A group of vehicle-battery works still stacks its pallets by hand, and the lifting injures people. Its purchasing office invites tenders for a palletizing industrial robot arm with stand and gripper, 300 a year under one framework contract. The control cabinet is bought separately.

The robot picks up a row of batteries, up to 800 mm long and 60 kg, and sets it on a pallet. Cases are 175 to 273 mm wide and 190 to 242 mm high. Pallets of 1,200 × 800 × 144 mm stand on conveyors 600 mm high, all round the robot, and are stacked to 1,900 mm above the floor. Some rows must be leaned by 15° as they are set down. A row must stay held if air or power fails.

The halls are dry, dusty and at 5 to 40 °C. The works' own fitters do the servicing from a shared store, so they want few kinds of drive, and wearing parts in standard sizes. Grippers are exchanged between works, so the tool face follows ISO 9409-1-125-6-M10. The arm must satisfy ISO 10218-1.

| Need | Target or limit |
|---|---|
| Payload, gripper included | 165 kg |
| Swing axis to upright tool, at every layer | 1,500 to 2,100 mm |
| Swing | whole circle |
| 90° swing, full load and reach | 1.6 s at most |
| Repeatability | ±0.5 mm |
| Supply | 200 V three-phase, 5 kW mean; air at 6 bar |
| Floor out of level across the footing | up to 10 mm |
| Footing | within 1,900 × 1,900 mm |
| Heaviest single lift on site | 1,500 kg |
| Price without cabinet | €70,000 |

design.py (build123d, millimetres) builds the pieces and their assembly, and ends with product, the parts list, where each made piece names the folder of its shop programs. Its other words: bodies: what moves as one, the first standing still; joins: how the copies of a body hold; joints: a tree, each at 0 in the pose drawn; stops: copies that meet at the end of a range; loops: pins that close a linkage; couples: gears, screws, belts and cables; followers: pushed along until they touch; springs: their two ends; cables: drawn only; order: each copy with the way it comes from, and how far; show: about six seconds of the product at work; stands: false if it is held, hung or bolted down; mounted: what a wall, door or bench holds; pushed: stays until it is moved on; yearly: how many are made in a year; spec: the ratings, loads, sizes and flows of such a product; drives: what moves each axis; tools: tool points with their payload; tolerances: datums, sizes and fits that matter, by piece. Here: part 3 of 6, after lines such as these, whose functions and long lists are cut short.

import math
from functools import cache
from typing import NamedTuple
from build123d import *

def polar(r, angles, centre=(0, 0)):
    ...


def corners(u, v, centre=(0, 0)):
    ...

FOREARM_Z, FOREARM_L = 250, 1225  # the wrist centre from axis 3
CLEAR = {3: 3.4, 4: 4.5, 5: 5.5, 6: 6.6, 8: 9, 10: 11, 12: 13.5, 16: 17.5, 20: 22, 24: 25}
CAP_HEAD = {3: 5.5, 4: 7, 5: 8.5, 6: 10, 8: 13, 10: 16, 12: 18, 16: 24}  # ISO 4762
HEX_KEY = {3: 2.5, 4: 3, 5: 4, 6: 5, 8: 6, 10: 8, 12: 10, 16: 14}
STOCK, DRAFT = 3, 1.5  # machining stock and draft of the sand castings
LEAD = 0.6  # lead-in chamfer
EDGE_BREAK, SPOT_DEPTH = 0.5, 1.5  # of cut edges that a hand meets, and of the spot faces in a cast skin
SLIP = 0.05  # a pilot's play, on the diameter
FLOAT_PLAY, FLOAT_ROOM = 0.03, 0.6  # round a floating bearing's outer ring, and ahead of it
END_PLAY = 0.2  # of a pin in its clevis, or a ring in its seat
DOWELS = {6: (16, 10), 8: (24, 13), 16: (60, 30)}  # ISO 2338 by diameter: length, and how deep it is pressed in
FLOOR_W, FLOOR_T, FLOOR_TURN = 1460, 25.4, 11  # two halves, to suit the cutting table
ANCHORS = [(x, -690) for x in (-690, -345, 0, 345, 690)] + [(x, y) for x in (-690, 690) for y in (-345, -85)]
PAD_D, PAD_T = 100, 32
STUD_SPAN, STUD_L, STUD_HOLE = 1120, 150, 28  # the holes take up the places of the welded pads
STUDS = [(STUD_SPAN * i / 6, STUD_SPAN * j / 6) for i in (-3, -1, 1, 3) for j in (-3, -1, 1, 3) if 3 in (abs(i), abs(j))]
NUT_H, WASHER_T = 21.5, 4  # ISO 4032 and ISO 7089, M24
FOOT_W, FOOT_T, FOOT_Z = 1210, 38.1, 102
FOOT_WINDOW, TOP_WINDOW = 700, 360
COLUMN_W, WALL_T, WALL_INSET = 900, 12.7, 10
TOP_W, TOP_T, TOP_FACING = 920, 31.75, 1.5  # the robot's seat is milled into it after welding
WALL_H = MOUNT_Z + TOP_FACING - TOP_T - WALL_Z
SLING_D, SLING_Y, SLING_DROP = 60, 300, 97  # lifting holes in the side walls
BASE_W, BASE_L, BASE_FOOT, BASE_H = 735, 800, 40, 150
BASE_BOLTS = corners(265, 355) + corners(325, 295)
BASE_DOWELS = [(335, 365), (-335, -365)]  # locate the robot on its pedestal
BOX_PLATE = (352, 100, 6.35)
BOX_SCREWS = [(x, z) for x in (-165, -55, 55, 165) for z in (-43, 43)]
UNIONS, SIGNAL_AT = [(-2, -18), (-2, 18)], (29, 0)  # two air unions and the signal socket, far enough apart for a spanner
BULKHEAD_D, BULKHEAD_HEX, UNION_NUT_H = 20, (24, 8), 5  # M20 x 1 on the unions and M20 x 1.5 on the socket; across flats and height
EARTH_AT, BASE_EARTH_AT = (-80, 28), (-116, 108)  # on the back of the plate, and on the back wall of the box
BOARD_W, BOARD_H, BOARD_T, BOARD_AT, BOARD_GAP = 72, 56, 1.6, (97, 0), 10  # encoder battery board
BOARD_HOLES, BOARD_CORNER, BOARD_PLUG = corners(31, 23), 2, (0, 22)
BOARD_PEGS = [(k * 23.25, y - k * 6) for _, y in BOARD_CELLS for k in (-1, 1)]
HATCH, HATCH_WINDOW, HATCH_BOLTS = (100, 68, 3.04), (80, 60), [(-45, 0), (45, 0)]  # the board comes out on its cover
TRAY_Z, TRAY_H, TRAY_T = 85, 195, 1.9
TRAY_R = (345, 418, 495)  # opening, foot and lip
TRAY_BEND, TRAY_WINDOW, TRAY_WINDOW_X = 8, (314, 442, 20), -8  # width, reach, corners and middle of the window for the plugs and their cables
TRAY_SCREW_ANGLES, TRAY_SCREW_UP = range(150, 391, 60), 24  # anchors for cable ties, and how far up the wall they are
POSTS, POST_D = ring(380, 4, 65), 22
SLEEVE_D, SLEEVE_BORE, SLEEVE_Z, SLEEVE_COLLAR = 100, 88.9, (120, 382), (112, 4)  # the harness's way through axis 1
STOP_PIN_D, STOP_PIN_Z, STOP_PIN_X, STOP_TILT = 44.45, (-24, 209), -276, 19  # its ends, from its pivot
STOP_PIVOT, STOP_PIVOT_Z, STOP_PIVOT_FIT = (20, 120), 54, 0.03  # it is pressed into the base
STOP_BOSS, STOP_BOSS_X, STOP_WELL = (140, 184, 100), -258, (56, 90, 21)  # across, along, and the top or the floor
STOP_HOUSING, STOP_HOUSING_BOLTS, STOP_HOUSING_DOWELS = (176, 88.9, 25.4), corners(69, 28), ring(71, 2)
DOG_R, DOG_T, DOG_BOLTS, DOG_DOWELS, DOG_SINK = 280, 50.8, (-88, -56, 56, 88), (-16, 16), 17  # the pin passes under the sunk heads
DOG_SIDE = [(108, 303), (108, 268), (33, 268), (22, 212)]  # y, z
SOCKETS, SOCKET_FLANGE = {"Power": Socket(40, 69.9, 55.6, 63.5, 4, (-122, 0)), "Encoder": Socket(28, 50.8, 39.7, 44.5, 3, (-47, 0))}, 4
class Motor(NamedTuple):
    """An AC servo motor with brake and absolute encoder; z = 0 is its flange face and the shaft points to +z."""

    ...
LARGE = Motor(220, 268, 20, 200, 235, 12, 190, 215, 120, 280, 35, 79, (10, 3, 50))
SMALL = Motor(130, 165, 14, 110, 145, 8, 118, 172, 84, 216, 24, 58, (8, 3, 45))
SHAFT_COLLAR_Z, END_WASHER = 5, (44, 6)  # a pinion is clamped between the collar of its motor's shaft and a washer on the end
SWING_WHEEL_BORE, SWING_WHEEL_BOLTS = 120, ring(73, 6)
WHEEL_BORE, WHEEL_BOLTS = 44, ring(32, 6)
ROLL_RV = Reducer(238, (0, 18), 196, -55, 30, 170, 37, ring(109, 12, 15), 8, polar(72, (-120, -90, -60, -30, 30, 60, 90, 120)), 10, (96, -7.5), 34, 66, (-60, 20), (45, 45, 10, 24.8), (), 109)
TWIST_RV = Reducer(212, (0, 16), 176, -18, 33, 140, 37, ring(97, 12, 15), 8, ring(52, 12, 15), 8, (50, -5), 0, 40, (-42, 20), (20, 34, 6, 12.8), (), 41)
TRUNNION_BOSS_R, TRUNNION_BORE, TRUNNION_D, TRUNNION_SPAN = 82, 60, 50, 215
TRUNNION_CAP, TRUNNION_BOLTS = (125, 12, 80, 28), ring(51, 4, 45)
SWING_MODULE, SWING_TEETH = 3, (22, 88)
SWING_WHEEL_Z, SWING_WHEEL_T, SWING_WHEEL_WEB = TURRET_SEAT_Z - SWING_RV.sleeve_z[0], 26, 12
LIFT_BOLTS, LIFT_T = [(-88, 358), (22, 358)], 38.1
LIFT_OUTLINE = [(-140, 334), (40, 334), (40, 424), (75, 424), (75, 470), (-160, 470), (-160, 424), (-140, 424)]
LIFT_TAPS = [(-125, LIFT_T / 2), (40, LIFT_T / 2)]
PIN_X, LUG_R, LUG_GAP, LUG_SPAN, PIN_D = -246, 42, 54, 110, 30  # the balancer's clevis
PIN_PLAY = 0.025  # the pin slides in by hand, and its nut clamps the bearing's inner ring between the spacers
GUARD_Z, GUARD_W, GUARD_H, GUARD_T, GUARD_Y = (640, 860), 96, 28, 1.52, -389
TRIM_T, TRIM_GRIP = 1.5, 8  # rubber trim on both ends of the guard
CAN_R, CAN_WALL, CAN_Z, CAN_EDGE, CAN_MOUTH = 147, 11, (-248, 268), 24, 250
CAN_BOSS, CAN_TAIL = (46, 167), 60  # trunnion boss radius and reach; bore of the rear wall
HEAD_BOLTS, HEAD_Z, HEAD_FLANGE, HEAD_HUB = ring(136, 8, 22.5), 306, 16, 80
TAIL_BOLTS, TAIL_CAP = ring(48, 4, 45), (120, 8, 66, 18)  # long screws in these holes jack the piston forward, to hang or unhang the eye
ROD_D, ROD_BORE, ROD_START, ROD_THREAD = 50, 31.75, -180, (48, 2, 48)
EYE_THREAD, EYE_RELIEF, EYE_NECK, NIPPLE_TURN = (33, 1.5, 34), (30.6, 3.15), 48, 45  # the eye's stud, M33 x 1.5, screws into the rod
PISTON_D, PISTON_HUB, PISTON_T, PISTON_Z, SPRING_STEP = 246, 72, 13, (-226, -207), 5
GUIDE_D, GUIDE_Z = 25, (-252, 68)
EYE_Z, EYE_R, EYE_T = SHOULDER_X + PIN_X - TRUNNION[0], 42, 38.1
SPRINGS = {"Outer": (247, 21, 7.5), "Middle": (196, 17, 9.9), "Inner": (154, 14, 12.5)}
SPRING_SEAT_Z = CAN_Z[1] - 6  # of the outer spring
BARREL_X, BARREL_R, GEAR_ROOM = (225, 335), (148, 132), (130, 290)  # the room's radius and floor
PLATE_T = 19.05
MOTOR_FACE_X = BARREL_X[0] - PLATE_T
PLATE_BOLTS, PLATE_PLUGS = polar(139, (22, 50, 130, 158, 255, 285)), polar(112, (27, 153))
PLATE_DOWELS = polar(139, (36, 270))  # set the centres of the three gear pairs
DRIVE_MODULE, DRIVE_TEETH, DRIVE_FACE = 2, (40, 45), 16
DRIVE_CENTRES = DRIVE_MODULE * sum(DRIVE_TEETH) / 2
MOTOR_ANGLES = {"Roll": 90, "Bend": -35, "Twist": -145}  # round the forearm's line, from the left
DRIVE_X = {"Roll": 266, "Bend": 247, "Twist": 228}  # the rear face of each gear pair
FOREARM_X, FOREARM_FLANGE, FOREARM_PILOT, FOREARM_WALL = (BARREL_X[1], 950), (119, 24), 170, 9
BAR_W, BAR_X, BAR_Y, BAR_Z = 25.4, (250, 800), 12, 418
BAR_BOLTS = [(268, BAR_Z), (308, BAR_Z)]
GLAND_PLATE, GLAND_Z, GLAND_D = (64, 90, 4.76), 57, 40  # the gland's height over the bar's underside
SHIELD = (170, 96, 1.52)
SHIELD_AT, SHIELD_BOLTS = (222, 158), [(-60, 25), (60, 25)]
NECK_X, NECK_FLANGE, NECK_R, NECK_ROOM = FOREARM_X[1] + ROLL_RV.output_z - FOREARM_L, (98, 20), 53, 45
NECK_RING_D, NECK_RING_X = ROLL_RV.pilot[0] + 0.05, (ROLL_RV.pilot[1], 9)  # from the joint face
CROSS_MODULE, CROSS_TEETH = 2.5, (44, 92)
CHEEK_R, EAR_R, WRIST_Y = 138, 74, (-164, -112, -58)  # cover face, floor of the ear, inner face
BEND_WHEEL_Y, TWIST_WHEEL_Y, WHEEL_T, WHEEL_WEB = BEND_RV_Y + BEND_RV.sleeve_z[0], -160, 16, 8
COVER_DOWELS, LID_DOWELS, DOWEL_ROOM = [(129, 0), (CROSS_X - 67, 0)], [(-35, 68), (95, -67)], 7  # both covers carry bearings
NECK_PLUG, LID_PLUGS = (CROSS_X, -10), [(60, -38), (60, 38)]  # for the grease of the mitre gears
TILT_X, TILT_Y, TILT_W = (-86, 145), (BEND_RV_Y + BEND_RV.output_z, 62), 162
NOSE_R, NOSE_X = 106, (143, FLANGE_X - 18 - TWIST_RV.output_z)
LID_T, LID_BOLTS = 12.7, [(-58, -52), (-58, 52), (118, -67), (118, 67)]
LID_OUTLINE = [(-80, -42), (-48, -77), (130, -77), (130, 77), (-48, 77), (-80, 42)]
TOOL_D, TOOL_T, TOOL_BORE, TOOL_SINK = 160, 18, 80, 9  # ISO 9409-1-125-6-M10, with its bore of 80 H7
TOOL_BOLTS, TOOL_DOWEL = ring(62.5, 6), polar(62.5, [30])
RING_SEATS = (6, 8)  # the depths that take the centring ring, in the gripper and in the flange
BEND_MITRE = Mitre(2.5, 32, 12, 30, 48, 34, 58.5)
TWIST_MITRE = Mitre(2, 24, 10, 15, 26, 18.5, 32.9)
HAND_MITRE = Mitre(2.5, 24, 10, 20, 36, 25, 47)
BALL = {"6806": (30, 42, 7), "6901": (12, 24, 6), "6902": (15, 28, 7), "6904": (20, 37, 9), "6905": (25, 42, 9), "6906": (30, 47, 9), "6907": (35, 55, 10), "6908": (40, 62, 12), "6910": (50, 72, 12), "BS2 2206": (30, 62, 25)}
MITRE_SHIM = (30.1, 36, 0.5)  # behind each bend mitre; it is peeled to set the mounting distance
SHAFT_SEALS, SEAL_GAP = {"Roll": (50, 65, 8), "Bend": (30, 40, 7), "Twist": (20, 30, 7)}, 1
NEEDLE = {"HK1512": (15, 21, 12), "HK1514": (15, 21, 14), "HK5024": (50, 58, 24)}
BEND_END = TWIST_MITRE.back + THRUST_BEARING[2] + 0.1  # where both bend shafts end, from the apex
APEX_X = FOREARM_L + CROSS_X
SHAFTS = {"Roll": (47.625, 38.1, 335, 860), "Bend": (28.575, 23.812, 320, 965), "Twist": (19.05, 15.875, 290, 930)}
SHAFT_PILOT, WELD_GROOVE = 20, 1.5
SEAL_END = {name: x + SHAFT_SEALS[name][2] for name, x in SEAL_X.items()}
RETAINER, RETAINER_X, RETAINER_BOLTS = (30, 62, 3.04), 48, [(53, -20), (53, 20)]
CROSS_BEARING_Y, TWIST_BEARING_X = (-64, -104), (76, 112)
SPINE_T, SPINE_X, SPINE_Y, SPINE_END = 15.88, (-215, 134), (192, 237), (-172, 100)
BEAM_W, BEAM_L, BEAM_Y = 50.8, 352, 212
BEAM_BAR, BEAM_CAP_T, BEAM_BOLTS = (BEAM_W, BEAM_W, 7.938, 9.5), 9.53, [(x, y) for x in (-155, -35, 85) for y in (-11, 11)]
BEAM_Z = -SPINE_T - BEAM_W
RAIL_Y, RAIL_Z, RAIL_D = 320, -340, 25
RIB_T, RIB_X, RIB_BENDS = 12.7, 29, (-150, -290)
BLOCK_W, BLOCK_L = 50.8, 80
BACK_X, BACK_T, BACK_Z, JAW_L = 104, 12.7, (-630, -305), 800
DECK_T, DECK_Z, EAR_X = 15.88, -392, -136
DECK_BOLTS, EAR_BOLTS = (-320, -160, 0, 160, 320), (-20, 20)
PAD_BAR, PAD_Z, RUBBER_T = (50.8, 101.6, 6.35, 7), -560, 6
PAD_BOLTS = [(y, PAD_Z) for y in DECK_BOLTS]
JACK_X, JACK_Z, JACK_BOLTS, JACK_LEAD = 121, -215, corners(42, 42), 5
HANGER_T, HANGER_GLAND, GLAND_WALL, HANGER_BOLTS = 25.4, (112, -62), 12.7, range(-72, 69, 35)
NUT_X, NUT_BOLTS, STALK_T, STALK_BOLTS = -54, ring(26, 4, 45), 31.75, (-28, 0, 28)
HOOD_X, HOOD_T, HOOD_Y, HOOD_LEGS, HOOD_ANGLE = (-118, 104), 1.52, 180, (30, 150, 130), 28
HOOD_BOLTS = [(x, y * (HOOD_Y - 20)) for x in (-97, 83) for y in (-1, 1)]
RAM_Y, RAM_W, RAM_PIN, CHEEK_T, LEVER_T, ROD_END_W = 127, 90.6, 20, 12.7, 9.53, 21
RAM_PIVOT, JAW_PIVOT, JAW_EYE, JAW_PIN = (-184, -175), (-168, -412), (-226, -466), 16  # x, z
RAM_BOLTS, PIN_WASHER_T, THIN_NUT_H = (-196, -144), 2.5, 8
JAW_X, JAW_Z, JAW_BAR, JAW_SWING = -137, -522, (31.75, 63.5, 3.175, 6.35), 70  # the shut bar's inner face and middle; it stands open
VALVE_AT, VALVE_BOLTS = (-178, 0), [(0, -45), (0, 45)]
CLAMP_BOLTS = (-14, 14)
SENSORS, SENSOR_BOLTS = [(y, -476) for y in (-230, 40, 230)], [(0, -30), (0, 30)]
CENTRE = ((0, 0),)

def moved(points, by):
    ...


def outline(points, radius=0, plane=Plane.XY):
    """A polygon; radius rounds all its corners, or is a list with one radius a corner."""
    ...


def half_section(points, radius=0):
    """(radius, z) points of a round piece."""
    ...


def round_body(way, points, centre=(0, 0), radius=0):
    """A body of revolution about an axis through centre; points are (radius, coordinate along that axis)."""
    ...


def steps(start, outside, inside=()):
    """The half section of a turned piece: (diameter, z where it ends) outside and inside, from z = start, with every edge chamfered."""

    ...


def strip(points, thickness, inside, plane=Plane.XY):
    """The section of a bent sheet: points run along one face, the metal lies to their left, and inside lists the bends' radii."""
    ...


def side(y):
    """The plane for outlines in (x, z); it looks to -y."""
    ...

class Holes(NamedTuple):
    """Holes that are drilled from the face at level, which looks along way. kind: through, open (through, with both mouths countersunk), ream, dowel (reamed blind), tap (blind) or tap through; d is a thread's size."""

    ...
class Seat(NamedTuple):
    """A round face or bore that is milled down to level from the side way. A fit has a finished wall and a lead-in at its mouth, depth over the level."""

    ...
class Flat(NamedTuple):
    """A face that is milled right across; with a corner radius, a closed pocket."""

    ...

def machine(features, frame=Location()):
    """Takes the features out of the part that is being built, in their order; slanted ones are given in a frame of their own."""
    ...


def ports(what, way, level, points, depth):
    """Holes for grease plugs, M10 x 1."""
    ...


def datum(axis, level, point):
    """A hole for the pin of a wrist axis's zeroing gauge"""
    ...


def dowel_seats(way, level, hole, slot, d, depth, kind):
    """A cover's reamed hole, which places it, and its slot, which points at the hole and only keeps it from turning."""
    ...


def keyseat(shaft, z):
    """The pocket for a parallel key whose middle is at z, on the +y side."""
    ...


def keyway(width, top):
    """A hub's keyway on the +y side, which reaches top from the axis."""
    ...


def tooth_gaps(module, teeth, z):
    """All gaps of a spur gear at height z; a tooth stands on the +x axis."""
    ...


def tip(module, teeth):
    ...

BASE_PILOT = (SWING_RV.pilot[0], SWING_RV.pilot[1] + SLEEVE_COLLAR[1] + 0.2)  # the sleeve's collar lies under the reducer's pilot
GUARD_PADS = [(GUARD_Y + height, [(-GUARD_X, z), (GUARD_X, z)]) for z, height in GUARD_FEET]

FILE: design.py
# ================================================================ plates: each lies on z = 0
def plate(face, thickness, features=()):
    with BuildPart() as piece:
        extrude(face, amount=thickness)
        machine(features)
    return piece.part


def dressed_plate(face, thickness, features=()):
    """Its cut edges are broken on both faces."""
    with BuildPart() as piece:
        extrude(face, amount=thickness)
        chamfer(piece.faces().filter_by(Plane.XY).edges(), EDGE_BREAK)
        machine(features)
    return piece.part


def rectangle(width, height, radius=0, centre=(0, 0), windows=(), holes=()):
    """windows are (width, height, radius, places), holes are (diameter, places)."""
    with BuildSketch() as face:
        with Locations(centre):
            RectangleRounded(width, height, radius) if radius else Rectangle(width, height)
        for w, h, r, points in windows:
            with Locations(*points):
                RectangleRounded(w, h, r, mode=Mode.SUBTRACT)
        for d, points in holes:
            with Locations(*points):
                Circle(d / 2, mode=Mode.SUBTRACT)
    return face.sketch


FLOOR_HOLES = [Holes("anchors", "+Z", FLOOR_T, ANCHORS, CLEAR[16], FLOOR_T)]
FOOT_HOLES = [Holes("levelling studs", "+Z", FOOT_T, STUDS, STUD_HOLE, FOOT_T)]
TOP_SEAT = Flat("seat of the robot", "+Z", TOP_T - TOP_FACING, (0, 0), (BASE_W + 10, BASE_L + 10), TOP_FACING, 20)
TOP_HOLES = [
    Holes("holding screws", "+Z", TOP_T, corners(415, 300), 9, TOP_T),
    Holes("the robot's foot", "+Z", TOP_SEAT.level, BASE_BOLTS, 20, TOP_SEAT.level, "tap through"),
    Holes("dowels", "+Z", TOP_SEAT.level, BASE_DOWELS, 16, TOP_SEAT.level, "ream"),
]


def floor_plate_face():
    return rectangle(FLOOR_W, FLOOR_W / 2, centre=(0, -FLOOR_W / 4))


def make_floor_plate():
    return dressed_plate(floor_plate_face(), FLOOR_T, FLOOR_HOLES)


def foot_plate_face():
    return rectangle(FOOT_W, FOOT_W, 20, windows=[(FOOT_WINDOW, FOOT_WINDOW, 60, CENTRE)])


def make_foot_plate():
    return dressed_plate(foot_plate_face(), FOOT_T, FOOT_HOLES)


def side_wall_face():
    return rectangle(COLUMN_W, WALL_H, centre=(0, WALL_H / 2), holes=[(SLING_D, [(y, WALL_H - SLING_DROP) for y in (-SLING_Y, SLING_Y)])])


def make_side_wall():
    return dressed_plate(side_wall_face(), WALL_T)


def make_front_wall():
    return plate(rectangle(COLUMN_W - 2 * WALL_T, WALL_H, centre=(0, WALL_H / 2)), WALL_T)


def top_plate_face():
    return rectangle(TOP_W, TOP_W, 5, windows=[(TOP_WINDOW, TOP_WINDOW, 60, CENTRE)])


def make_top_plate(features=(TOP_SEAT, *TOP_HOLES)):
    return dressed_plate(top_plate_face(), TOP_T, features)

CONNECTOR_HOLES = [
    Holes("screws", "+Z", BOX_PLATE[2], BOX_SCREWS, CLEAR[5], BOX_PLATE[2]),
    *(Holes("sockets", "+Z", BOX_PLATE[2], socket.screws, socket.screw, BOX_PLATE[2], "tap through") for socket in SOCKETS.values()),
    Holes("earth", "+Z", BOX_PLATE[2], [EARTH_AT], 5, BOX_PLATE[2], "tap through"),
    Holes("signal socket", "+Z", BOX_PLATE[2], [SIGNAL_AT], BULKHEAD_D, BOX_PLATE[2], "tap through", 1.5),
    Holes("battery cover", "+Z", BOX_PLATE[2], moved(HATCH_BOLTS, BOARD_AT), 4, BOX_PLATE[2], "tap through"),
]


def make_connector_plate():
    return plate(rectangle(*BOX_PLATE[:2], 5, windows=[(*HATCH_WINDOW, 3, [BOARD_AT])], holes=[(BULKHEAD_D + 0.5, UNIONS), *((socket.d, [socket.at]) for socket in SOCKETS.values())]), BOX_PLATE[2], CONNECTOR_HOLES)


HATCH_HOLES = [Holes("screws", "+Z", HATCH[2], HATCH_BOLTS, CLEAR[4], HATCH[2]), Holes("board standoffs", "+Z", HATCH[2], BOARD_HOLES, 3, HATCH[2], "tap through")]


def make_battery_cover():
    return plate(rectangle(*HATCH[:2], 5), HATCH[2], HATCH_HOLES)


STOP_REACH = (STOP_BOSS[2] + STOP_HOUSING[2] - STOP_PIVOT_Z) * math.tan(math.radians(STOP_TILT)) + STOP_PIN_D / 2 / math.cos(math.radians(STOP_TILT))
STOP_SLOTS = [Flat("slot for the pin", "-Z", STOP_HOUSING[2] + 0.3, (0, 0), (2 * STOP_REACH, STOP_PIN_D + 0.6), STOP_HOUSING[2] + 0.3, STOP_PIN_D / 2)]
STOP_HOUSING_HOLES = [Holes("screws", "+Z", STOP_HOUSING[2], STOP_HOUSING_BOLTS, CLEAR[16], STOP_HOUSING[2]), Holes("dowels", "+Z", STOP_HOUSING[2], STOP_HOUSING_DOWELS, 16, STOP_HOUSING[2], "ream")]


def make_stop_housing(features=(*STOP_SLOTS, *STOP_HOUSING_HOLES)):
    return plate(rectangle(*STOP_HOUSING[:2]), STOP_HOUSING[2], features)


DOG_SCREWS = [(y, DOG_T / 2) for y in DOG_BOLTS]
DOG_FACE = Flat("face that bears on the turret", "+Y", DOG_SIDE[0][1], (0, DOG_T / 2), (2 * DOG_SIDE[0][0] + 4, DOG_T + 4), STOCK + 1)
DOG_SINKS = Seat("counterbores", "-Y", DOG_SIDE[1][1] + DOG_SINK, DOG_SCREWS, CAP_HEAD[16] + 2, DOG_SINK + 1)
DOG_HOLES = Holes("screws", "+Y", DOG_SIDE[0][1], DOG_SCREWS, CLEAR[16], DOG_SIDE[0][1] - DOG_SINKS.level)
DOG_DOWEL_HOLES = Holes("dowels", "+Y", DOG_SIDE[0][1], [(y, DOG_T / 2) for y in DOG_DOWELS], 16, DOWELS[16][1], "dowel")


def make_stop_dog(features=(DOG_FACE, DOG_SINKS, DOG_HOLES, DOG_DOWEL_HOLES)):
    """In the turret's y and z."""
    half, radii = [(DOG_SIDE[0][0], DOG_SIDE[0][1] + STOCK), *DOG_SIDE[1:]], [2, 3, 6, 4]
    return plate(outline([*half, *((-y, z) for y, z in half[::-1])], radii + radii[::-1]), DOG_T, features)


def make_battery_board():
    return plate(rectangle(BOARD_W, BOARD_H, BOARD_CORNER, holes=[(3.2, BOARD_HOLES), (2.6, BOARD_PEGS)]), BOARD_T)


LIFT_HOLES = [Holes("screws", "+Z", LIFT_T, LIFT_BOLTS, CLEAR[12], LIFT_T), Holes("lifting eyes", "+Y", LIFT_OUTLINE[4][1], LIFT_TAPS, 16, 28, "tap")]


def make_lifting_block():
    return plate(outline(LIFT_OUTLINE, 5), LIFT_T, LIFT_HOLES)


RETAINER_HOLES = [Holes("screws", "+Z", RETAINER[2], RETAINER_BOLTS, CLEAR[5], RETAINER[2])]


def make_bearing_retainer():
    return plate(rectangle(*RETAINER[:2], 5, (RETAINER_X, 0)), RETAINER[2], RETAINER_HOLES)


GUARD_BEND = 2
GUARD_HOLES = [(x, z - sum(GUARD_Z) / 2) for _, points in GUARD_PADS for x, z in points]


def guard_section():
    half = GUARD_W / 2
    return strip([(-half, GUARD_H), (-half, 0), (half, 0), (half, GUARD_H)], GUARD_T, [GUARD_BEND] * 2, Plane.XZ)


def make_hose_guard():
    """A channel whose legs stand up from z = 0."""
    with BuildPart() as guard:
        extrude(guard_section(), amount=(GUARD_Z[1] - GUARD_Z[0]) / 2, both=True)
        machine([Holes("screws", "-Z", 0, GUARD_HOLES, CLEAR[6], GUARD_T)])
    return guard.part


def make_edge_trim():
    """It is pushed over the guard's end, which is y = 0."""
    half, top = GUARD_W / 2 + TRIM_T, GUARD_H + TRIM_T
    with BuildPart() as trim:
        extrude(strip([(-half, top), (-half, -TRIM_T), (half, -TRIM_T), (half, top)], GUARD_T + 2 * TRIM_T, [GUARD_BEND - TRIM_T] * 2, side(2 * TRIM_T)), amount=TRIM_GRIP + 2 * TRIM_T)
        extrude(guard_section(), amount=TRIM_GRIP, mode=Mode.SUBTRACT)
    return trim.part


def make_hose_shield():
    return plate(rectangle(*SHIELD[:2], 8, holes=[(CLEAR[5], SHIELD_BOLTS)]), SHIELD[2])


BAR_HOLES = [Holes("screws", "+Y", BAR_W / 2, [(0, x - BAR_X[0]) for x, _ in BAR_BOLTS], CLEAR[8], BAR_W)]


def make_hose_bar():
    return plate(rectangle(BAR_W, BAR_W), BAR_X[1] - BAR_X[0], BAR_HOLES)


def make_gland_plate():
    width, height, thickness = GLAND_PLATE
    return plate(rectangle(width, height + 6, 8, centre=(0, height / 2 - 3), holes=[(GLAND_D + 0.5, [(0, GLAND_Z)])]), thickness)


MOTOR_PLACES = {name: polar(DRIVE_CENTRES, [angle])[0] for name, angle in MOTOR_ANGLES.items()}
PLATE_SEATS = [
    Seat("seat of the twist shaft's bearing", "+Z", PLATE_T - BALL["6901"][2], CENTRE, BALL["6901"][1], BALL["6901"][2], True),
    Seat("room for the inner ring", "+Z", PLATE_T - BALL["6901"][2] - 1, CENTRE, 20, 1),
    Seat("pilots of the motors", "+Z", -1, list(MOTOR_PLACES.values()), SMALL.pilot, PLATE_T + 1, True),
]
PLATE_HOLES = [
    Holes("screws", "+Z", PLATE_T, PLATE_BOLTS, CLEAR[8], PLATE_T),
    Holes("motors", "+Z", PLATE_T, [p for centre in MOTOR_PLACES.values() for p in moved(SMALL.bolts, centre)], SMALL.bolt, PLATE_T, "tap through"),
    ports("grease", "+Z", PLATE_T, PLATE_PLUGS, PLATE_T),
]
PLATE_DOWEL_HOLES = dowel_seats("+Z", PLATE_T, *PLATE_DOWELS, 8, PLATE_T, "ream")


def make_motor_plate():
    with BuildSketch() as face:
        Circle(BARREL_R[0])
        with Locations(*MOTOR_PLACES.values()):
            RectangleRounded(SMALL.flange, SMALL.flange, 12)
        offset(amount=12)
        offset(amount=-12)  # rounds the inside corners
    return plate(face.sketch, PLATE_T, PLATE_SEATS + PLATE_HOLES + PLATE_DOWEL_HOLES)


LID_SEATS = [
    Seat("seat of the through shaft's bearing", "+Z", LID_T - BALL["6904"][2], CENTRE, BALL["6904"][1], BALL["6904"][2], True),
    Seat("room for the inner ring", "+Z", LID_T - BALL["6904"][2] - 1, CENTRE, 31, 1),
]
LID_HOLES = [Holes("screws", "+Z", LID_T, LID_BOLTS, CLEAR[6], LID_T), ports("grease", "+Z", LID_T, LID_PLUGS, LID_T)]
LID_DOWEL_HOLES = dowel_seats("+Z", LID_T, *LID_DOWELS, 6, DOWEL_ROOM, "dowel")


def make_side_cover():
    """Its outside lies on z = 0."""
    return plate(outline(LID_OUTLINE, [20, 28, 10, 10, 28, 20]), LID_T, LID_SEATS + LID_HOLES + LID_DOWEL_HOLES)


EYE_WAY = 54
EYE_SEATS = [Seat("seat of the roller bearing", "+Z", (EYE_T - BALL["BS2 2206"][2]) / 2, CENTRE, BALL["BS2 2206"][1], (EYE_T + BALL["BS2 2206"][2]) / 2, True)]
NIPPLE_FRAME, NIPPLE_HOLES = Rot(0, 0, NIPPLE_TURN), [Holes("grease nipple", "-X", -EYE_R, [(0, EYE_T / 2)], 6, 12, "tap through")]


def rod_eye_outline(stud=0):
    """Its neck looks to -x; the blank has a square stud."""
    with BuildSketch() as face:
        Circle(EYE_R)
        Rectangle(EYE_R + 2 * bool(stud), EYE_NECK, align=(Align.MAX, Align.CENTER))
        if stud:
            Rectangle(EYE_R + stud, EYE_T, align=(Align.MAX, Align.CENTER))
    return face.sketch


def make_rod_eye():
    (size, _, length), (neck, width) = EYE_THREAD, EYE_RELIEF
    end = -EYE_R - length
    with BuildPart() as eye:
        extrude(rod_eye_outline(), amount=EYE_T)
        add(round_body("X", [(0, end), (size / 2 - 1, end), (size / 2, end + 1), (size / 2, -EYE_R - width), (neck / 2, -EYE_R - width), (neck / 2, -EYE_R), (0, -EYE_R)], (0, EYE_T / 2)))
        machine([Holes("way for the pin", "+Z", EYE_T, CENTRE, EYE_WAY, EYE_T), *EYE_SEATS])
        machine(NIPPLE_HOLES, NIPPLE_FRAME)
    return eye.part


# ================================================================ turned pieces: each stands along z
def turned(section, features=(), rooms=()):
    with BuildPart() as piece:
        revolve(section, Axis.Z)
        machine(features)
        for room in rooms:
            add(room, mode=Mode.SUBTRACT)
    return piece.part


def make_floor_pad():
    return turned(steps(0, [(PAD_D, PAD_T)], [(24, PAD_T)]))  # tapped M24


POST_H, POST_STUD, POST_TAP = TRAY_Z - BASE_FOOT, 16, 18
POST_SECTION, POST_RELIEF = steps(-POST_STUD, [(8, 0), (POST_D, POST_H)]), (6.2, 2.65)  # with an M8 stud


def make_tray_post():
    neck, width = POST_RELIEF
    relief = round_body("Z", [(neck / 2, -width), (POST_D / 2, -width), (POST_D / 2, 0), (neck / 2, 0)])
    return turned(POST_SECTION, [Holes("tray", "+Z", POST_H, CENTRE, 8, POST_TAP, "tap")], [relief])


TRAY_LINE = [(TRAY_R[0], 0), (TRAY_R[1], 0), (TRAY_R[2], TRAY_H)]
TRAY_HOLES = [Holes("posts", "+Z", TRAY_T, POSTS, CLEAR[8], TRAY_T)]
TRAY_WALL = Pos(TRAY_R[1], 0) * Rot(0, 90 + math.degrees(math.atan2(TRAY_R[2] - TRAY_R[1], TRAY_H)), 0) * Pos(-TRAY_SCREW_UP, 0)  # its z looks out of the wall
TRAY_WALL_HOLE = Holes("tie anchor", "+Z", 0.5, CENTRE, CLEAR[6], TRAY_T + 1)


def tray_window():
    width, reach, corner = TRAY_WINDOW
    with BuildSketch() as window:
        Circle(reach)
        with Locations((TRAY_WINDOW_X, TRAY_R[0] - 70)):
            Rectangle(width, reach, align=(Align.CENTER, Align.MIN), mode=Mode.INTERSECT)
        fillet(window.vertices(), corner)
    return window.sketch


def make_cable_tray(window=True):
    with BuildPart() as tray:
        revolve(strip(TRAY_LINE, TRAY_T, [TRAY_BEND], Plane.XZ), Axis.Z)
        machine(TRAY_HOLES)
        for angle in TRAY_SCREW_ANGLES:
            machine([TRAY_WALL_HOLE], Rot(0, 0, angle) * TRAY_WALL)
        if window:
            extrude(tray_window(), amount=TRAY_H, both=True, mode=Mode.SUBTRACT)
    return tray.part


STOP_PIN_HOLES = [Holes("pivot", "+X", STOP_PIN_D / 2, CENTRE, STOP_PIVOT[0] + 0.03, STOP_PIN_D, "ream")]


def make_stop_pin(features=STOP_PIN_HOLES):
    return turned(steps(STOP_PIN_Z[0], [(STOP_PIN_D, STOP_PIN_Z[1])]), features)


def make_cable_sleeve():
    seat, (collar, thick) = BASE_H - BASE_PILOT[1], SLEEVE_COLLAR
    return turned(steps(SLEEVE_Z[0], [(SLEEVE_D - 2 * SLIP, seat), (collar, seat + thick), (SLEEVE_D, SLEEVE_Z[1])], [(SLEEVE_BORE, SLEEVE_Z[1])]))


TRUNNION_NECK = TRUNNION_SPAN - CAN_BOSS[1] - 0.5
TRUNNION_HOLES = [Holes("screws", "+Z", TRUNNION_CAP[1], TRUNNION_BOLTS, CLEAR[10], TRUNNION_CAP[1])]
TRUNNION_END = -TRUNNION_NECK - NEEDLE["HK5024"][2]


def trunnion_section():
    flange, thick, boss, top = TRUNNION_CAP
    return steps(TRUNNION_END, [(TRUNNION_D, -TRUNNION_NECK), (TRUNNION_BORE - SLIP, 0), (flange, thick), (boss, top)])


def make_trunnion():
    return turned(trunnion_section(), TRUNNION_HOLES)


PIN_THREADS, PIN_DRAW = {12: 19, 24: 28}, 0.2  # their lengths, and how far the shoulder lies under the clevis's face
PIN_HEADS = {12: (21, 24, 8), 24: (36, 41, 15)}  # by thread: across flats, across corners, height


def pin_section(diameter, span, thread, play=0.03):
    """The head lies under z = 0. The nut draws the clevis in, until it clamps the bearing's inner ring or, round a bushed hub, seats on the shoulder."""
    shoulder, (_, head, height) = span - PIN_DRAW, PIN_HEADS[thread]
    return steps(-height, [(head, 0), (diameter - play, shoulder), (thread, shoulder + PIN_THREADS[thread])])


def make_pin(diameter, span, thread, play=0.03):
    """A spanner on its hexagon holds it against the nut."""
    across, head, height = PIN_HEADS[thread]
    with BuildPart() as pin:
        revolve(pin_section(diameter, span, thread, play), Axis.Z)
        with BuildSketch():
            Circle(head)
            RegularPolygon(across / 2, 6, major_radius=False, mode=Mode.SUBTRACT)
        extrude(amount=-height, mode=Mode.SUBTRACT)
    return pin.part


def make_balancer_pin():
    return make_pin(PIN_D, LUG_SPAN, 24, PIN_PLAY)


EYE_SPACER_L = (LUG_GAP - BALL["BS2 2206"][2]) / 2


def make_eye_spacer():
    """Keeps the roller bearing in the middle of the clevis."""
    return turned(steps(0, [(37, EYE_SPACER_L)], [(PIN_D + 0.2, EYE_SPACER_L)]))


BUSH = {16: (16, 18, 15), 25: (25, 28, 25), 50: (50, 55, 25)}
WIPER = (50, 58, 7)
SPRING_BOSSES = [(outside - 2 * wire - 2, PISTON_Z[1] + k * SPRING_STEP) for k, (outside, wire, _) in enumerate(SPRINGS.values(), 1)]  # on the piston
SPRING_CUPS = [(outside + 2, SPRING_SEAT_Z + k * SPRING_STEP) for k, (outside, _, _) in enumerate(SPRINGS.values())][1:]  # in the head; the can's mouth guides the outer one
HEAD_BUSH_Z = HEAD_Z - WIPER[2] - BUSH[50][2]
HEAD_HOLES = [Holes("screws", "+Z", CAN_Z[1] + HEAD_FLANGE, HEAD_BOLTS, CLEAR[10], HEAD_FLANGE)]


def make_balancer_head():
    outside = [(CAN_MOUTH - SLIP, CAN_Z[1]), (2 * CAN_R, CAN_Z[1] + HEAD_FLANGE), (HEAD_HUB, HEAD_Z)]
    return turned(steps(SPRING_SEAT_Z, outside, [*SPRING_CUPS, (ROD_D + 2, HEAD_BUSH_Z), (BUSH[50][1], HEAD_Z - WIPER[2]), (WIPER[1], HEAD_Z)]), HEAD_HOLES)


PISTON_END = ROD_START + ROD_THREAD[2]


def piston_section(threaded=True):
    size, pitch, _ = ROD_THREAD  # M48 x 2
    inside = [(BUSH[25][1], PISTON_Z[0] + BUSH[25][2]), (GUIDE_D + 1, ROD_START - 12), (size - pitch, ROD_START - 4 if threaded else PISTON_END - 2), (size, PISTON_END)]
    return steps(PISTON_Z[0], [(PISTON_HUB, PISTON_Z[1] - PISTON_T), (PISTON_D, PISTON_Z[1]), *SPRING_BOSSES, (PISTON_HUB, PISTON_END)], inside)


def make_piston():
    return turned(piston_section())


ROD_END_Z = EYE_Z - EYE_R
ROD_TAP = EYE_THREAD[2] + 4


def rod_section(threaded=True):
    inside = [(ROD_BORE, ROD_END_Z - (ROD_TAP if threaded else 2)), (EYE_THREAD[0], ROD_END_Z)]
    return steps(ROD_START, [(ROD_THREAD[0], PISTON_END + 5), (ROD_D - SLIP, ROD_END_Z)], inside)


def make_balancer_rod():
    return turned(rod_section())


TAIL_HOLES = [Holes("screws", "-Z", CAN_Z[0] - TAIL_CAP[1], TAIL_BOLTS, CLEAR[8], TAIL_CAP[1])]
TAIL_END = CAN_Z[0] - TAIL_CAP[3]


def make_tail_cap():
    flange, thick, boss, _ = TAIL_CAP
    return turned(steps(TAIL_END, [(boss, CAN_Z[0] - thick), (flange, CAN_Z[0]), (CAN_TAIL - SLIP, CAN_Z[0] + 18)], [(CLEAR[10], GUIDE_Z[0]), (GUIDE_D + 0.03, CAN_Z[0] + 18)]), TAIL_HOLES)


def make_spring(spring, length):
    outside, wire, _ = spring
    return turned(half_section([(outside / 2 - wire, 0), (outside / 2, 0), (outside / 2, length), (outside / 2 - wire, length)]))


def teeth(module, count, start, end):
    """The room between the teeth of a spur gear."""
    with BuildPart() as room:
        extrude(tooth_gaps(module, count, start - 0.5), amount=end - start + 1)
    return room.part


def keyed(width, top, start, end):
    with BuildPart() as room:
        with BuildSketch(Plane.XY.offset(start)):
            add(keyway(width, top))
        extrude(amount=end - start)
    return room.part


class Pinion(NamedTuple):
    """A motor's pinion, on a sleeve that brings its teeth to their wheel; z = 0 is the motor's flange face."""

    motor: Motor
    module: float
    teeth: int
    start: float
    face: float
    hub: float

    @property
    def key_top(self):
        return self.motor.shaft / 2 + self.motor.key[1] + 0.3

    @property
    def seat(self):
        """Where the end washer lies, just clear of the shaft's end."""
        return self.motor.shaft_l + 1

    @property
    def section(self):
        end = self.start + self.face
        outside, inside = [(self.hub, self.start), (tip(self.module, self.teeth), end)], [(self.motor.shaft + 0.03, self.seat)]
        return steps(SHAFT_COLLAR_Z, outside + [(self.hub, self.seat)] * (self.seat > end), inside + [(END_WASHER[0] + 2, end)] * (self.seat < end))


PINIONS = {name: Pinion(SMALL, DRIVE_MODULE, DRIVE_TEETH[0], round(DRIVE_X[name] - MOTOR_FACE_X), DRIVE_FACE, 56 if name == "Roll" else 44) for name in SHAFTS}
PINIONS["Swing"] = Pinion(LARGE, SWING_MODULE, SWING_TEETH[0], 48, 32, 56)


def make_pinion(name):
    data = PINIONS[name]
    return turned(data.section, rooms=[teeth(data.module, data.teeth, data.start, data.start + data.face), keyed(data.motor.key[0], data.key_top, SHAFT_COLLAR_Z, data.seat)])


def make_end_washer():
    return turned(steps(0, [END_WASHER], [(10.5, END_WASHER[1])]))


class Wheel(NamedTuple):
    """A dished wheel whose web lies on z = 0."""

    module: float
    teeth: int
    face: float
    web: float
    bore: float
    bolts: list
    bolt: int

    @property
    def holes(self):
        return [Holes("screws", "+Z", self.web, self.bolts, CLEAR[self.bolt], self.web)]

    @property
    def section(self):
        return steps(0, [(tip(self.module, self.teeth), self.face)], [(self.bore, self.web), (self.module * (self.teeth - 10), self.face)])


SWING_WHEEL = Wheel(SWING_MODULE, SWING_TEETH[1], SWING_WHEEL_T, SWING_WHEEL_WEB, SWING_WHEEL_BORE, SWING_WHEEL_BOLTS, 8)
WRIST_WHEEL = Wheel(CROSS_MODULE, CROSS_TEETH[1], WHEEL_T, WHEEL_WEB, WHEEL_BORE, WHEEL_BOLTS, 6)


def make_wheel(wheel):
    return turned(wheel.section, wheel.holes, [teeth(wheel.module, wheel.teeth, 0, wheel.face)])


def make_swing_wheel():
    return make_wheel(SWING_WHEEL)


def make_wrist_wheel():
    return make_wheel(WRIST_WHEEL)


# The three shafts in the forearm: z is the distance from axis 3
DRIVE_TIP = tip(DRIVE_MODULE, DRIVE_TEETH[1])
ROLL_SOCKET_X = FOREARM_X[1] + ROLL_RV.sleeve_z[0]
NECK_BEARING_X = FOREARM_L + NECK_X
ROLL_KEY_X, BEND_KEY_X, TWIST_KEY_X = ROLL_SOCKET_X + 22, APEX_X - (BEND_END + BEND_MITRE.back) / 2, APEX_X - (TWIST_MITRE.front + TWIST_MITRE.back) / 2


def shaft_gear_section(name):
    outside, bore, joint, _ = SHAFTS[name]
    rear, front = DRIVE_X[name], DRIVE_X[name] + DRIVE_FACE
    end = [(SHAFT_SEALS[name][0], SEAL_END[name] + 3), (outside, joint - WELD_GROOVE), (bore - 2 * SLIP, joint + SHAFT_PILOT)]
    if name == "Roll":
        inside = [(BALL["6806"][1] + FLOAT_PLAY, rear + BALL["6806"][2] + FLOAT_ROOM), (SHAFT_SEALS["Bend"][1], SEAL_END["Bend"]), (32, joint + SHAFT_PILOT)]
        return steps(rear, [(DRIVE_TIP, front), (57, GEAR_ROOM[1]), *end], inside)
    if name == "Bend":
        return steps(rear, [(DRIVE_TIP, front), (34, DRIVE_X["Roll"]), *end], [(SHAFT_SEALS["Twist"][1], SEAL_END["Twist"]), (20.5, joint + SHAFT_PILOT)])
    return steps(BARREL_X[0] - BALL["6901"][2], [(BALL["6901"][0], BARREL_X[0]), (15.5, rear), (DRIVE_TIP, front), *end])


def make_shaft_gear(name):
    return turned(shaft_gear_section(name), rooms=[teeth(DRIVE_MODULE, DRIVE_TEETH[1], DRIVE_X[name], DRIVE_X[name] + DRIVE_FACE)])


def make_shaft_tube(name):
    outside, bore, rear, front = SHAFTS[name]
    return plate(tube_section(outside, bore), front - rear)


def tube_section(outside, bore):
    with BuildSketch() as face:
        Circle(outside / 2)
        Circle(bore / 2, mode=Mode.SUBTRACT)
    return face.sketch


NOSE_KEYS = {"Roll": (45, ROLL_KEY_X), "Bend": (BEND_MITRE.bore, BEND_KEY_X), "Twist": (TWIST_MITRE.bore, TWIST_KEY_X)}


def shaft_nose_section(name):
    outside, bore, _, joint = SHAFTS[name]
    start, pilot = joint - SHAFT_PILOT, (bore - 2 * SLIP, joint + WELD_GROOVE)
    if name == "Roll":
        end = ROLL_SOCKET_X + ROLL_RV.socket[1] - 2
        return steps(start, [pilot, (outside, ROLL_SOCKET_X), (ROLL_RV.socket[0], end)], [(32, end)])
    if name == "Bend":
        end, (_, seat, width) = APEX_X - BEND_END, NEEDLE["HK1514"]
        return steps(start, [pilot, (outside, NECK_BEARING_X + NECK_RING_X[0] - 2), (BEND_MITRE.bore, end)], [(16, end - width), (seat, end)])
    return steps(start, [pilot, (outside, joint + 10), (TWIST_MITRE.bore, APEX_X - TWIST_MITRE.front)])


def make_shaft_nose(name):
    return turned(shaft_nose_section(name), rooms=[keyseat(*NOSE_KEYS[name])])


def make_neck_ring():
    """Centres the wrist on the roll reducer, and carries the bend shaft's fixed bearing and its front seal."""
    return turned(steps(NECK_RING_X[0], [(NECK_RING_D, NECK_RING_X[1])], [(SHAFT_SEALS["Bend"][1], 0), (BALL["6906"][1], NECK_RING_X[1])]))


# The cross shafts: z is the distance from the forearm's line
CROSS_TIP = tip(CROSS_MODULE, CROSS_TEETH[0])
BEND_PINION_Z, TWIST_PINION_Z = (-BEND_WHEEL_Y, WHEEL_T - BEND_WHEEL_Y), (-TWIST_WHEEL_Y - WHEEL_T, -TWIST_WHEEL_Y)
BEND_CROSS_KEY, TWIST_CROSS_KEY = (BEND_MITRE.bore, APEX_X - BEND_KEY_X), (TWIST_MITRE.bore, APEX_X - TWIST_KEY_X)


def bend_cross_section():
    inner, outer, (_, seat, width) = -CROSS_BEARING_Y[0], -CROSS_BEARING_Y[1], NEEDLE["HK1512"]
    outside = [(BEND_MITRE.bore, BEND_MITRE.back + MITRE_SHIM[2]), (BALL["6907"][0], inner + BALL["6907"][2]), (39, outer), (BALL["6908"][0], outer + BALL["6908"][2]), (46, BEND_PINION_Z[0]), (CROSS_TIP, BEND_PINION_Z[1])]
    return steps(BEND_END, outside, [(seat, BEND_END + width), (17, BEND_PINION_Z[1])])


def make_bend_cross_shaft():
    return turned(bend_cross_section(), rooms=[teeth(CROSS_MODULE, CROSS_TEETH[0], *BEND_PINION_Z), keyseat(*BEND_CROSS_KEY)])


def twist_cross_section():
    cover = -WRIST_Y[0]
    return steps(TWIST_MITRE.front, [(TWIST_MITRE.bore, TWIST_PINION_Z[0]), (CROSS_TIP, TWIST_PINION_Z[1]), (18.5, cover), (BALL["6902"][0], cover + BALL["6902"][2])])


def make_twist_cross_shaft():
    return turned(twist_cross_section(), rooms=[teeth(CROSS_MODULE, CROSS_TEETH[0], *TWIST_PINION_Z), keyseat(*TWIST_CROSS_KEY)])


HAND_KEY = (HAND_MITRE.bore, (HAND_MITRE.front + HAND_MITRE.back) / 2)
COVER_BEARING_Y = WRIST_Y[0] - 5
THROUGH_FLANGE = (TWIST_WHEEL_Y + WHEEL_WEB, TWIST_WHEEL_Y + WHEEL_WEB + 9)
THROUGH_HOLES = [Holes("wheel", "-Z", THROUGH_FLANGE[0], WHEEL_BOLTS, 6, THROUGH_FLANGE[1] - THROUGH_FLANGE[0], "tap through")]


def through_section():
    """z runs to the left from the wrist centre."""
    bore, _, width = BALL["6904"]
    return steps(COVER_BEARING_Y - width, [(bore, COVER_BEARING_Y), (24, TWIST_WHEEL_Y), (WHEEL_BORE - SLIP, THROUGH_FLANGE[0]), (78, THROUGH_FLANGE[1]), (24, HAND_MITRE.front), (bore, TILT_Y[1] + width)])


def make_through_shaft():
    return turned(through_section(), THROUGH_HOLES, [keyseat(*HAND_KEY)])


def make_mitre_spacer():
    return turned(steps(0, [(25, TILT_Y[1] - HAND_MITRE.back)], [(HAND_MITRE.bore + 0.2, TILT_Y[1] - HAND_MITRE.back)]))


TWIST_SOCKET_X = NOSE_X[1] + TWIST_RV.sleeve_z[0]
TWIST_INPUT_KEY = (TWIST_RV.socket[0], TWIST_SOCKET_X + 16)


def twist_input_section():
    """z runs to the flange from the wrist centre."""
    rear, front = TWIST_BEARING_X
    outside = [(HAND_MITRE.bore, HAND_MITRE.back), (24, rear), (BALL["6905"][0], rear + BALL["6905"][2]), (29, front), (BALL["6906"][0], front + BALL["6906"][2]), (35, TWIST_SOCKET_X), (TWIST_RV.socket[0], TWIST_SOCKET_X + TWIST_RV.socket[1] - 2)]
    return steps(HAND_MITRE.front, outside)


def make_twist_input_shaft():
    return turned(twist_input_section(), rooms=[keyseat(*HAND_KEY), keyseat(*TWIST_INPUT_KEY)])


TOOL_HOLES = [
    Holes("tool screws", "+Z", 0, TOOL_BOLTS, 10, TOOL_T, "tap through"),
    Holes("dowel", "+Z", 0, TOOL_DOWEL, 10, TOOL_T, "ream"),
    Holes("reducer screws", "+Z", 0, TWIST_RV.output_bolts, CLEAR[8], TOOL_T),
    datum(6, TOOL_D / 2, (0, -TOOL_T / 2))._replace(way="+Y"),
]
TOOL_SEATS = [Seat("counterbores", "+Z", -TOOL_SINK, TWIST_RV.output_bolts, 14.5, TOOL_SINK)]


def tool_flange_section():
    """The tool face is z = 0."""
    return steps(-TOOL_T - 4, [(TWIST_RV.pilot[0] - SLIP, -TOOL_T), (TOOL_D, 0)], [(25, -RING_SEATS[1]), (TOOL_BORE, 0)])


def make_tool_flange():
    return turned(tool_flange_section(), TOOL_HOLES + TOOL_SEATS)


# ================================================================ gripper
CHEEK_FACES = [hand * RAM_Y + way * (RAM_W + CHEEK_T) / 2 for hand in (-1, 1) for way in (-1, 1)]  # the middle of each
CHEEK_BOLTS = [(x, y) for y in CHEEK_FACES for x in RAM_BOLTS]

HANGER_SCREWS = [(JACK_X - HANGER_T / 2, y) for y in HANGER_BOLTS]
FLANGE_BOLTS, FLANGE_DOWEL = ([(-y, -x) for x, y in points] for points in (TOOL_BOLTS, TOOL_DOWEL))  # as the gripper sees the flange
SPINE_SEATS = [Seat("seat of the centring ring", "+Z", SPINE_T - RING_SEATS[0], CENTRE, TOOL_BORE, RING_SEATS[0], True)]
SPINE_HOLES = [
    Holes("tool flange", "+Z", SPINE_T, FLANGE_BOLTS, CLEAR[10], SPINE_T),
    Holes("dowel", "+Z", SPINE_T, FLANGE_DOWEL, 10, SPINE_T, "ream"),
    Holes("cheeks", "+Z", SPINE_T, CHEEK_BOLTS, CLEAR[8], SPINE_T),
    Holes("valve terminal", "+Z", SPINE_T, moved(VALVE_BOLTS, VALVE_AT), CLEAR[6], SPINE_T),
    Holes("hoods", "+Z", SPINE_T, HOOD_BOLTS, 6, SPINE_T, "tap through"),
    Holes("side frames", "+Z", SPINE_T, [p for y in (-BEAM_Y, BEAM_Y) for p in moved(BEAM_BOLTS, (0, y))], CLEAR[8], SPINE_T),
    Holes("hanger", "+Z", SPINE_T, HANGER_SCREWS, CLEAR[10], SPINE_T),
]


def spine_face():
    (front, back), (near, end) = SPINE_X, SPINE_Y
    half = [(front, near), (SPINE_END[0], near), (SPINE_END[0], end), (SPINE_END[1], end), (back, near - 32)]
    return outline([*half, *((x, -y) for x, y in half[::-1])], 10)


def make_spine():
    return dressed_plate(spine_face(), SPINE_T, SPINE_SEATS + SPINE_HOLES)


def make_centring_ring():
    """Lies shut in between the spine and the tool flange."""
    height = sum(RING_SEATS) - END_PLAY
    return turned(steps(0, [(TOOL_BORE - 2 * SLIP, height)], [(48, height)]))


def box_section(width, height, wall, radius):
    return rectangle(width, height, radius, windows=[(width - 2 * wall, height - 2 * wall, radius - wall, CENTRE)])


BEAM_TUBE_L = BEAM_L - 2 * BEAM_CAP_T
BEAM_HOLES = [Holes("spine", "+Y", BEAM_W / 2, [(y, BEAM_TUBE_L / 2 + x) for x, y in BEAM_BOLTS], 8, BEAM_BAR[2], "tap through")]
BEAM_CAP_HOLES = [Holes("sheet clamp", "+Z", BEAM_CAP_T, [(0, v) for v in CLAMP_BOLTS], 5, BEAM_CAP_T, "tap through")]


def make_beam():
    return plate(box_section(*BEAM_BAR), BEAM_TUBE_L, BEAM_HOLES)


def make_beam_cap():
    return plate(rectangle(BEAM_W, BEAM_W, BEAM_BAR[3]), BEAM_CAP_T, BEAM_CAP_HOLES)


RIB_FOOT = RAIL_Z + BLOCK_W / 2
RIB_HOLES = [Holes("hose ways", "+Z", RIB_T, [(BEAM_Y + (RAIL_Y - BEAM_Y) * k, RIB_BENDS[0] + (RIB_BENDS[1] - RIB_BENDS[0]) * k) for k in (0.3, 0.52, 0.74)], 16, RIB_T)]


def make_rib():
    """In the gripper's y and z."""
    half, (upper, lower) = BEAM_W / 2 - 1, RIB_BENDS
    edge = lambda hand: [(BEAM_Y + hand * half, BEAM_Z), (BEAM_Y + hand * half, upper + hand * 8), (RAIL_Y + hand * half, lower + hand * 8), (RAIL_Y + hand * half, RIB_FOOT)]
    return plate(outline(edge(1) + edge(-1)[::-1], [0, 150, 60, 0, 0, 30, 170, 0]), RIB_T, RIB_HOLES)


BLOCK_SEATS = [Seat("seat of the bushes", "+Z", -1, CENTRE, BUSH[25][1], BLOCK_L + 1, True)]


def make_guide_block():
    return plate(rectangle(BLOCK_W, BLOCK_W), BLOCK_L, BLOCK_SEATS)


HANGER_SEATS = [Seat("room for the gland", "+Z", GLAND_WALL, [HANGER_GLAND], 62, HANGER_T - GLAND_WALL), Seat("hole for the gland", "+Z", -1, [HANGER_GLAND], GLAND_D + 0.5, GLAND_WALL + 1)]
HANGER_HOLES = [Holes("jack", "+Z", HANGER_T, moved(JACK_BOLTS, (0, JACK_Z)), CLEAR[8], HANGER_T), Holes("spine", "+Y", -SPINE_T, [(y, HANGER_T / 2) for y in HANGER_BOLTS], 10, 27, "tap")]


def make_hanger():
    """In the gripper's y and z."""
    with BuildSketch() as face:
        add(outline([(-90, -SPINE_T), (148, -SPINE_T), (148, -104), (62, -150), (62, JACK_Z - 62), (-62, JACK_Z - 62), (-62, -120)], [0, 0, 20, 30, 12, 12, 30]))
        with Locations((0, JACK_Z)):
            Circle(35, mode=Mode.SUBTRACT)
    return plate(face.sketch, HANGER_T, HANGER_SEATS + HANGER_HOLES)


DECK_MIDDLE = DECK_Z - DECK_T / 2
RAIL_ENDS = [(-RAIL_Y, RAIL_Z), (RAIL_Y, RAIL_Z)]
SENSOR_SCREWS = [p for centre in SENSORS for p in moved(SENSOR_BOLTS, centre)]
BACK_HOLES = [
    Holes("deck", "+Z", BACK_T, [(y, DECK_MIDDLE) for y in DECK_BOLTS], CLEAR[8], BACK_T),
    Holes("pad bar", "+Z", BACK_T, PAD_BOLTS, CLEAR[6], BACK_T),
    Holes("rails", "+Z", BACK_T, RAIL_ENDS, CLEAR[10], BACK_T),
    Holes("the sensors' beams", "+Z", BACK_T, SENSORS, 16, BACK_T),
    Holes("sensors", "+Z", BACK_T, SENSOR_SCREWS, 5, BACK_T, "tap through"),
]


def back_jaw_face():
    """In the gripper's y and z."""
    return rectangle(JAW_L, BACK_Z[1] - BACK_Z[0], 15, (0, sum(BACK_Z) / 2))


def make_back_jaw():
    return dressed_plate(back_jaw_face(), BACK_T, BACK_HOLES)


STALK_X = NUT_X - STALK_T / 2
DECK_HOLES = [
    Holes("stalk", "+Z", DECK_T, [(STALK_X, y) for y in STALK_BOLTS], CLEAR[8], DECK_T),
    Holes("back jaw", "+X", BACK_X, [(y, DECK_T / 2) for y in DECK_BOLTS], 8, 21, "tap"),
    Holes("ears", "-X", EAR_X, [(hand * RAIL_Y + y, DECK_T / 2) for hand in (-1, 1) for y in EAR_BOLTS], 8, 21, "tap"),
]


def deck_face():
    middle = (BACK_X + EAR_X) / 2
    return rectangle(BACK_X - EAR_X, 2 * RAIL_Y + 80, 0, (middle, 0), [(150, 180, 25, [(middle, -155), (middle, 155)])])


def make_deck():
    return dressed_plate(deck_face(), DECK_T, DECK_HOLES)


EAR_HOLES = [Holes("rail", "+Z", BACK_T, [(0, RAIL_Z)], CLEAR[10], BACK_T), Holes("deck", "+Z", BACK_T, [(y, DECK_MIDDLE) for y in EAR_BOLTS], CLEAR[8], BACK_T)]


def make_ear():
    return plate(outline([(-40, DECK_Z - DECK_T - 4), (40, DECK_Z - DECK_T - 4), (30, BACK_Z[1]), (-30, BACK_Z[1])], [4, 4, 24, 24]), BACK_T, EAR_HOLES)


STALK_HOLES = [Holes("nut", "+Z", STALK_T, moved(NUT_BOLTS, (0, JACK_Z)), CLEAR[6], STALK_T), Holes("deck", "-Y", DECK_Z, [(y, STALK_T / 2) for y in STALK_BOLTS], 8, 18, "tap")]


def make_stalk():
    with BuildSketch() as face:
        add(outline([(-45, DECK_Z), (45, DECK_Z), (36, JACK_Z + 36), (-36, JACK_Z + 36)], [0, 0, 20, 20]))
        with Locations((0, JACK_Z)):
            Circle(18.25, mode=Mode.SUBTRACT)
    return plate(face.sketch, STALK_T, STALK_HOLES)


PAD_HOLES = [Holes("back jaw", "+X", PAD_BAR[0] / 2, [(0, JAW_L / 2 + y) for y, _ in PAD_BOLTS], 6, PAD_BAR[2], "tap through")]


def make_pad_bar():
    return plate(box_section(*PAD_BAR), JAW_L, PAD_HOLES)


def make_pad(bar, thickness):
    return plate(rectangle(JAW_L - 10, bar[1] - 6, 5), thickness)


HOOD_BENDS = (3, 60)
HOOD_LINE = [(HOOD_Y - HOOD_LEGS[0], 0), (HOOD_Y, 0), (HOOD_Y, -HOOD_LEGS[1]), *polar(HOOD_LEGS[2], [HOOD_ANGLE - 90], (HOOD_Y, -HOOD_LEGS[1]))]


def make_hood():
    """Its flange lies under z = 0; it is even about x = 0."""
    half = (HOOD_X[1] - HOOD_X[0]) / 2
    with BuildPart() as hood:
        extrude(strip(HOOD_LINE[::-1], HOOD_T, HOOD_BENDS[::-1], Plane.YZ), amount=half, both=True)
        machine([Holes("screws", "+Z", 0, [(x - sum(HOOD_X) / 2, y) for x, y in HOOD_BOLTS if y > 0], CLEAR[6], HOOD_T)])
    return hood.part


CHEEK_HOLES = [
    Holes("trunnion", "+Z", CHEEK_T, [RAM_PIVOT], RAM_PIN, CHEEK_T, "ream"),
    Holes("pivot", "+Z", CHEEK_T, [JAW_PIVOT], JAW_PIN, CHEEK_T, "ream"),
    Holes("spine", "+Y", -SPINE_T, [(x, CHEEK_T / 2) for x in RAM_BOLTS], 8, 18, "tap"),
]


def cheek_face():
    """In the gripper's x and z."""
    foot = JAW_PIVOT[1] - 18
    return outline([(-210, -SPINE_T), (-130, -SPINE_T), (-151, -130), (-151, foot), (-186, foot), (-212, RAM_PIVOT[1] - 20)], [0, 0, 100, 16, 16, 100])


def make_cheek():
    return dressed_plate(cheek_face(), CHEEK_T, CHEEK_HOLES)


HUB_D, HUB_L = 25.4, RAM_W - 0.6
LEVER_HOLES = [Holes("rod end", "+Z", LEVER_T, [JAW_EYE], JAW_PIN, LEVER_T, "ream")]


def make_lever():
    """In the gripper's x and z."""
    (px, pz), (ex, ez), back, top = JAW_PIVOT, JAW_EYE, JAW_X - JAW_BAR[0], JAW_Z + JAW_BAR[1] / 2
    with BuildSketch() as face:
        add(outline([(px - 14, pz + 23), (px + 22, pz + 23), (JAW_X - 6, top), (back, top), (back, JAW_Z - 25), (back - 14, JAW_Z - 25), (back - 28, ez - 19), (ex - 44, ez - 19)], [22, 20, 0, 0, 0, 5, 15, 19]))
        with Locations(JAW_PIVOT):
            Circle(HUB_D / 2 + 0.15, mode=Mode.SUBTRACT)
    return plate(face.sketch, LEVER_T, LEVER_HOLES)


def make_lever_hub():
    bore, seat, length = BUSH[16]
    return turned(steps(0, [(HUB_D, HUB_L)], [(seat, length + 1), (bore + 0.5, HUB_L - length - 1), (seat, HUB_L)]))


def make_jaw_bar():
    return plate(box_section(*JAW_BAR), JAW_L)


PIVOT_SPAN, EYE_SPAN = RAM_W + 2 * CHEEK_T, ROD_END_W + PIN_DRAW / 2 + 2 * LEVER_T


def make_pivot_pin():
    return make_pin(JAW_PIN, PIVOT_SPAN, 12)


def make_eye_pin():
    return make_pin(JAW_PIN, EYE_SPAN, 12)


# ================================================================ bought parts
def hexagon(across, start, end):
    with BuildPart() as prism:
        with BuildSketch(Plane.XY.offset(start)):
            RegularPolygon(across / 2, 6, major_radius=False)
        extrude(amount=end - start)
    return prism.part


def shank(d, length, top=0):
    return [(0, -length), (d / 2 - LEAD, -length), (d / 2, LEAD - length), (d / 2, top)]


@cache
def make_screw(d, length):
    """ISO 4762"""
    r = CAP_HEAD[d] / 2
    return turned(half_section([*shank(d, length), (r, 0), (r, 0.9 * d), (r - 0.1 * d, d), (0, d)]), rooms=[hexagon(HEX_KEY[d], 0.45 * d, d)])


def make_taper_plug():
    """DIN 906, M10 x 1"""
    return turned(half_section([*shank(10, 8), (0, 0)]), rooms=[hexagon(5, -4, 0)])


def hexagon_piece(across, height, lower=(), bore=0):
    """A hexagon with chamfered corners on z = 0, over the half section lower."""
    edge, corner = across / 2 - 0.2, across / math.sqrt(3) + 0.1
    drop = (corner - edge) * math.tan(math.radians(30))
    with BuildPart() as piece:
        revolve(half_section([(bore / 2, 0), (edge, 0), (corner, drop), (corner, height - drop), (edge, height), (bore / 2, height)]), Axis.Z)
        add(hexagon(across, 0, height), mode=Mode.INTERSECT)
        if lower:
            revolve(half_section(lower), Axis.Z)
    return piece.part


def make_base_bolt():
    """ISO 4017, M20 x 70"""
    return hexagon_piece(30, 12.5, [*shank(20, 70), (0, 0)])


@cache
def make_nut():
    """ISO 4032, M24"""
    return hexagon_piece(36, NUT_H, bore=24)


def make_small_nut():
    """ISO 4032, M6"""
    return hexagon_piece(10, 5.2, bore=6)
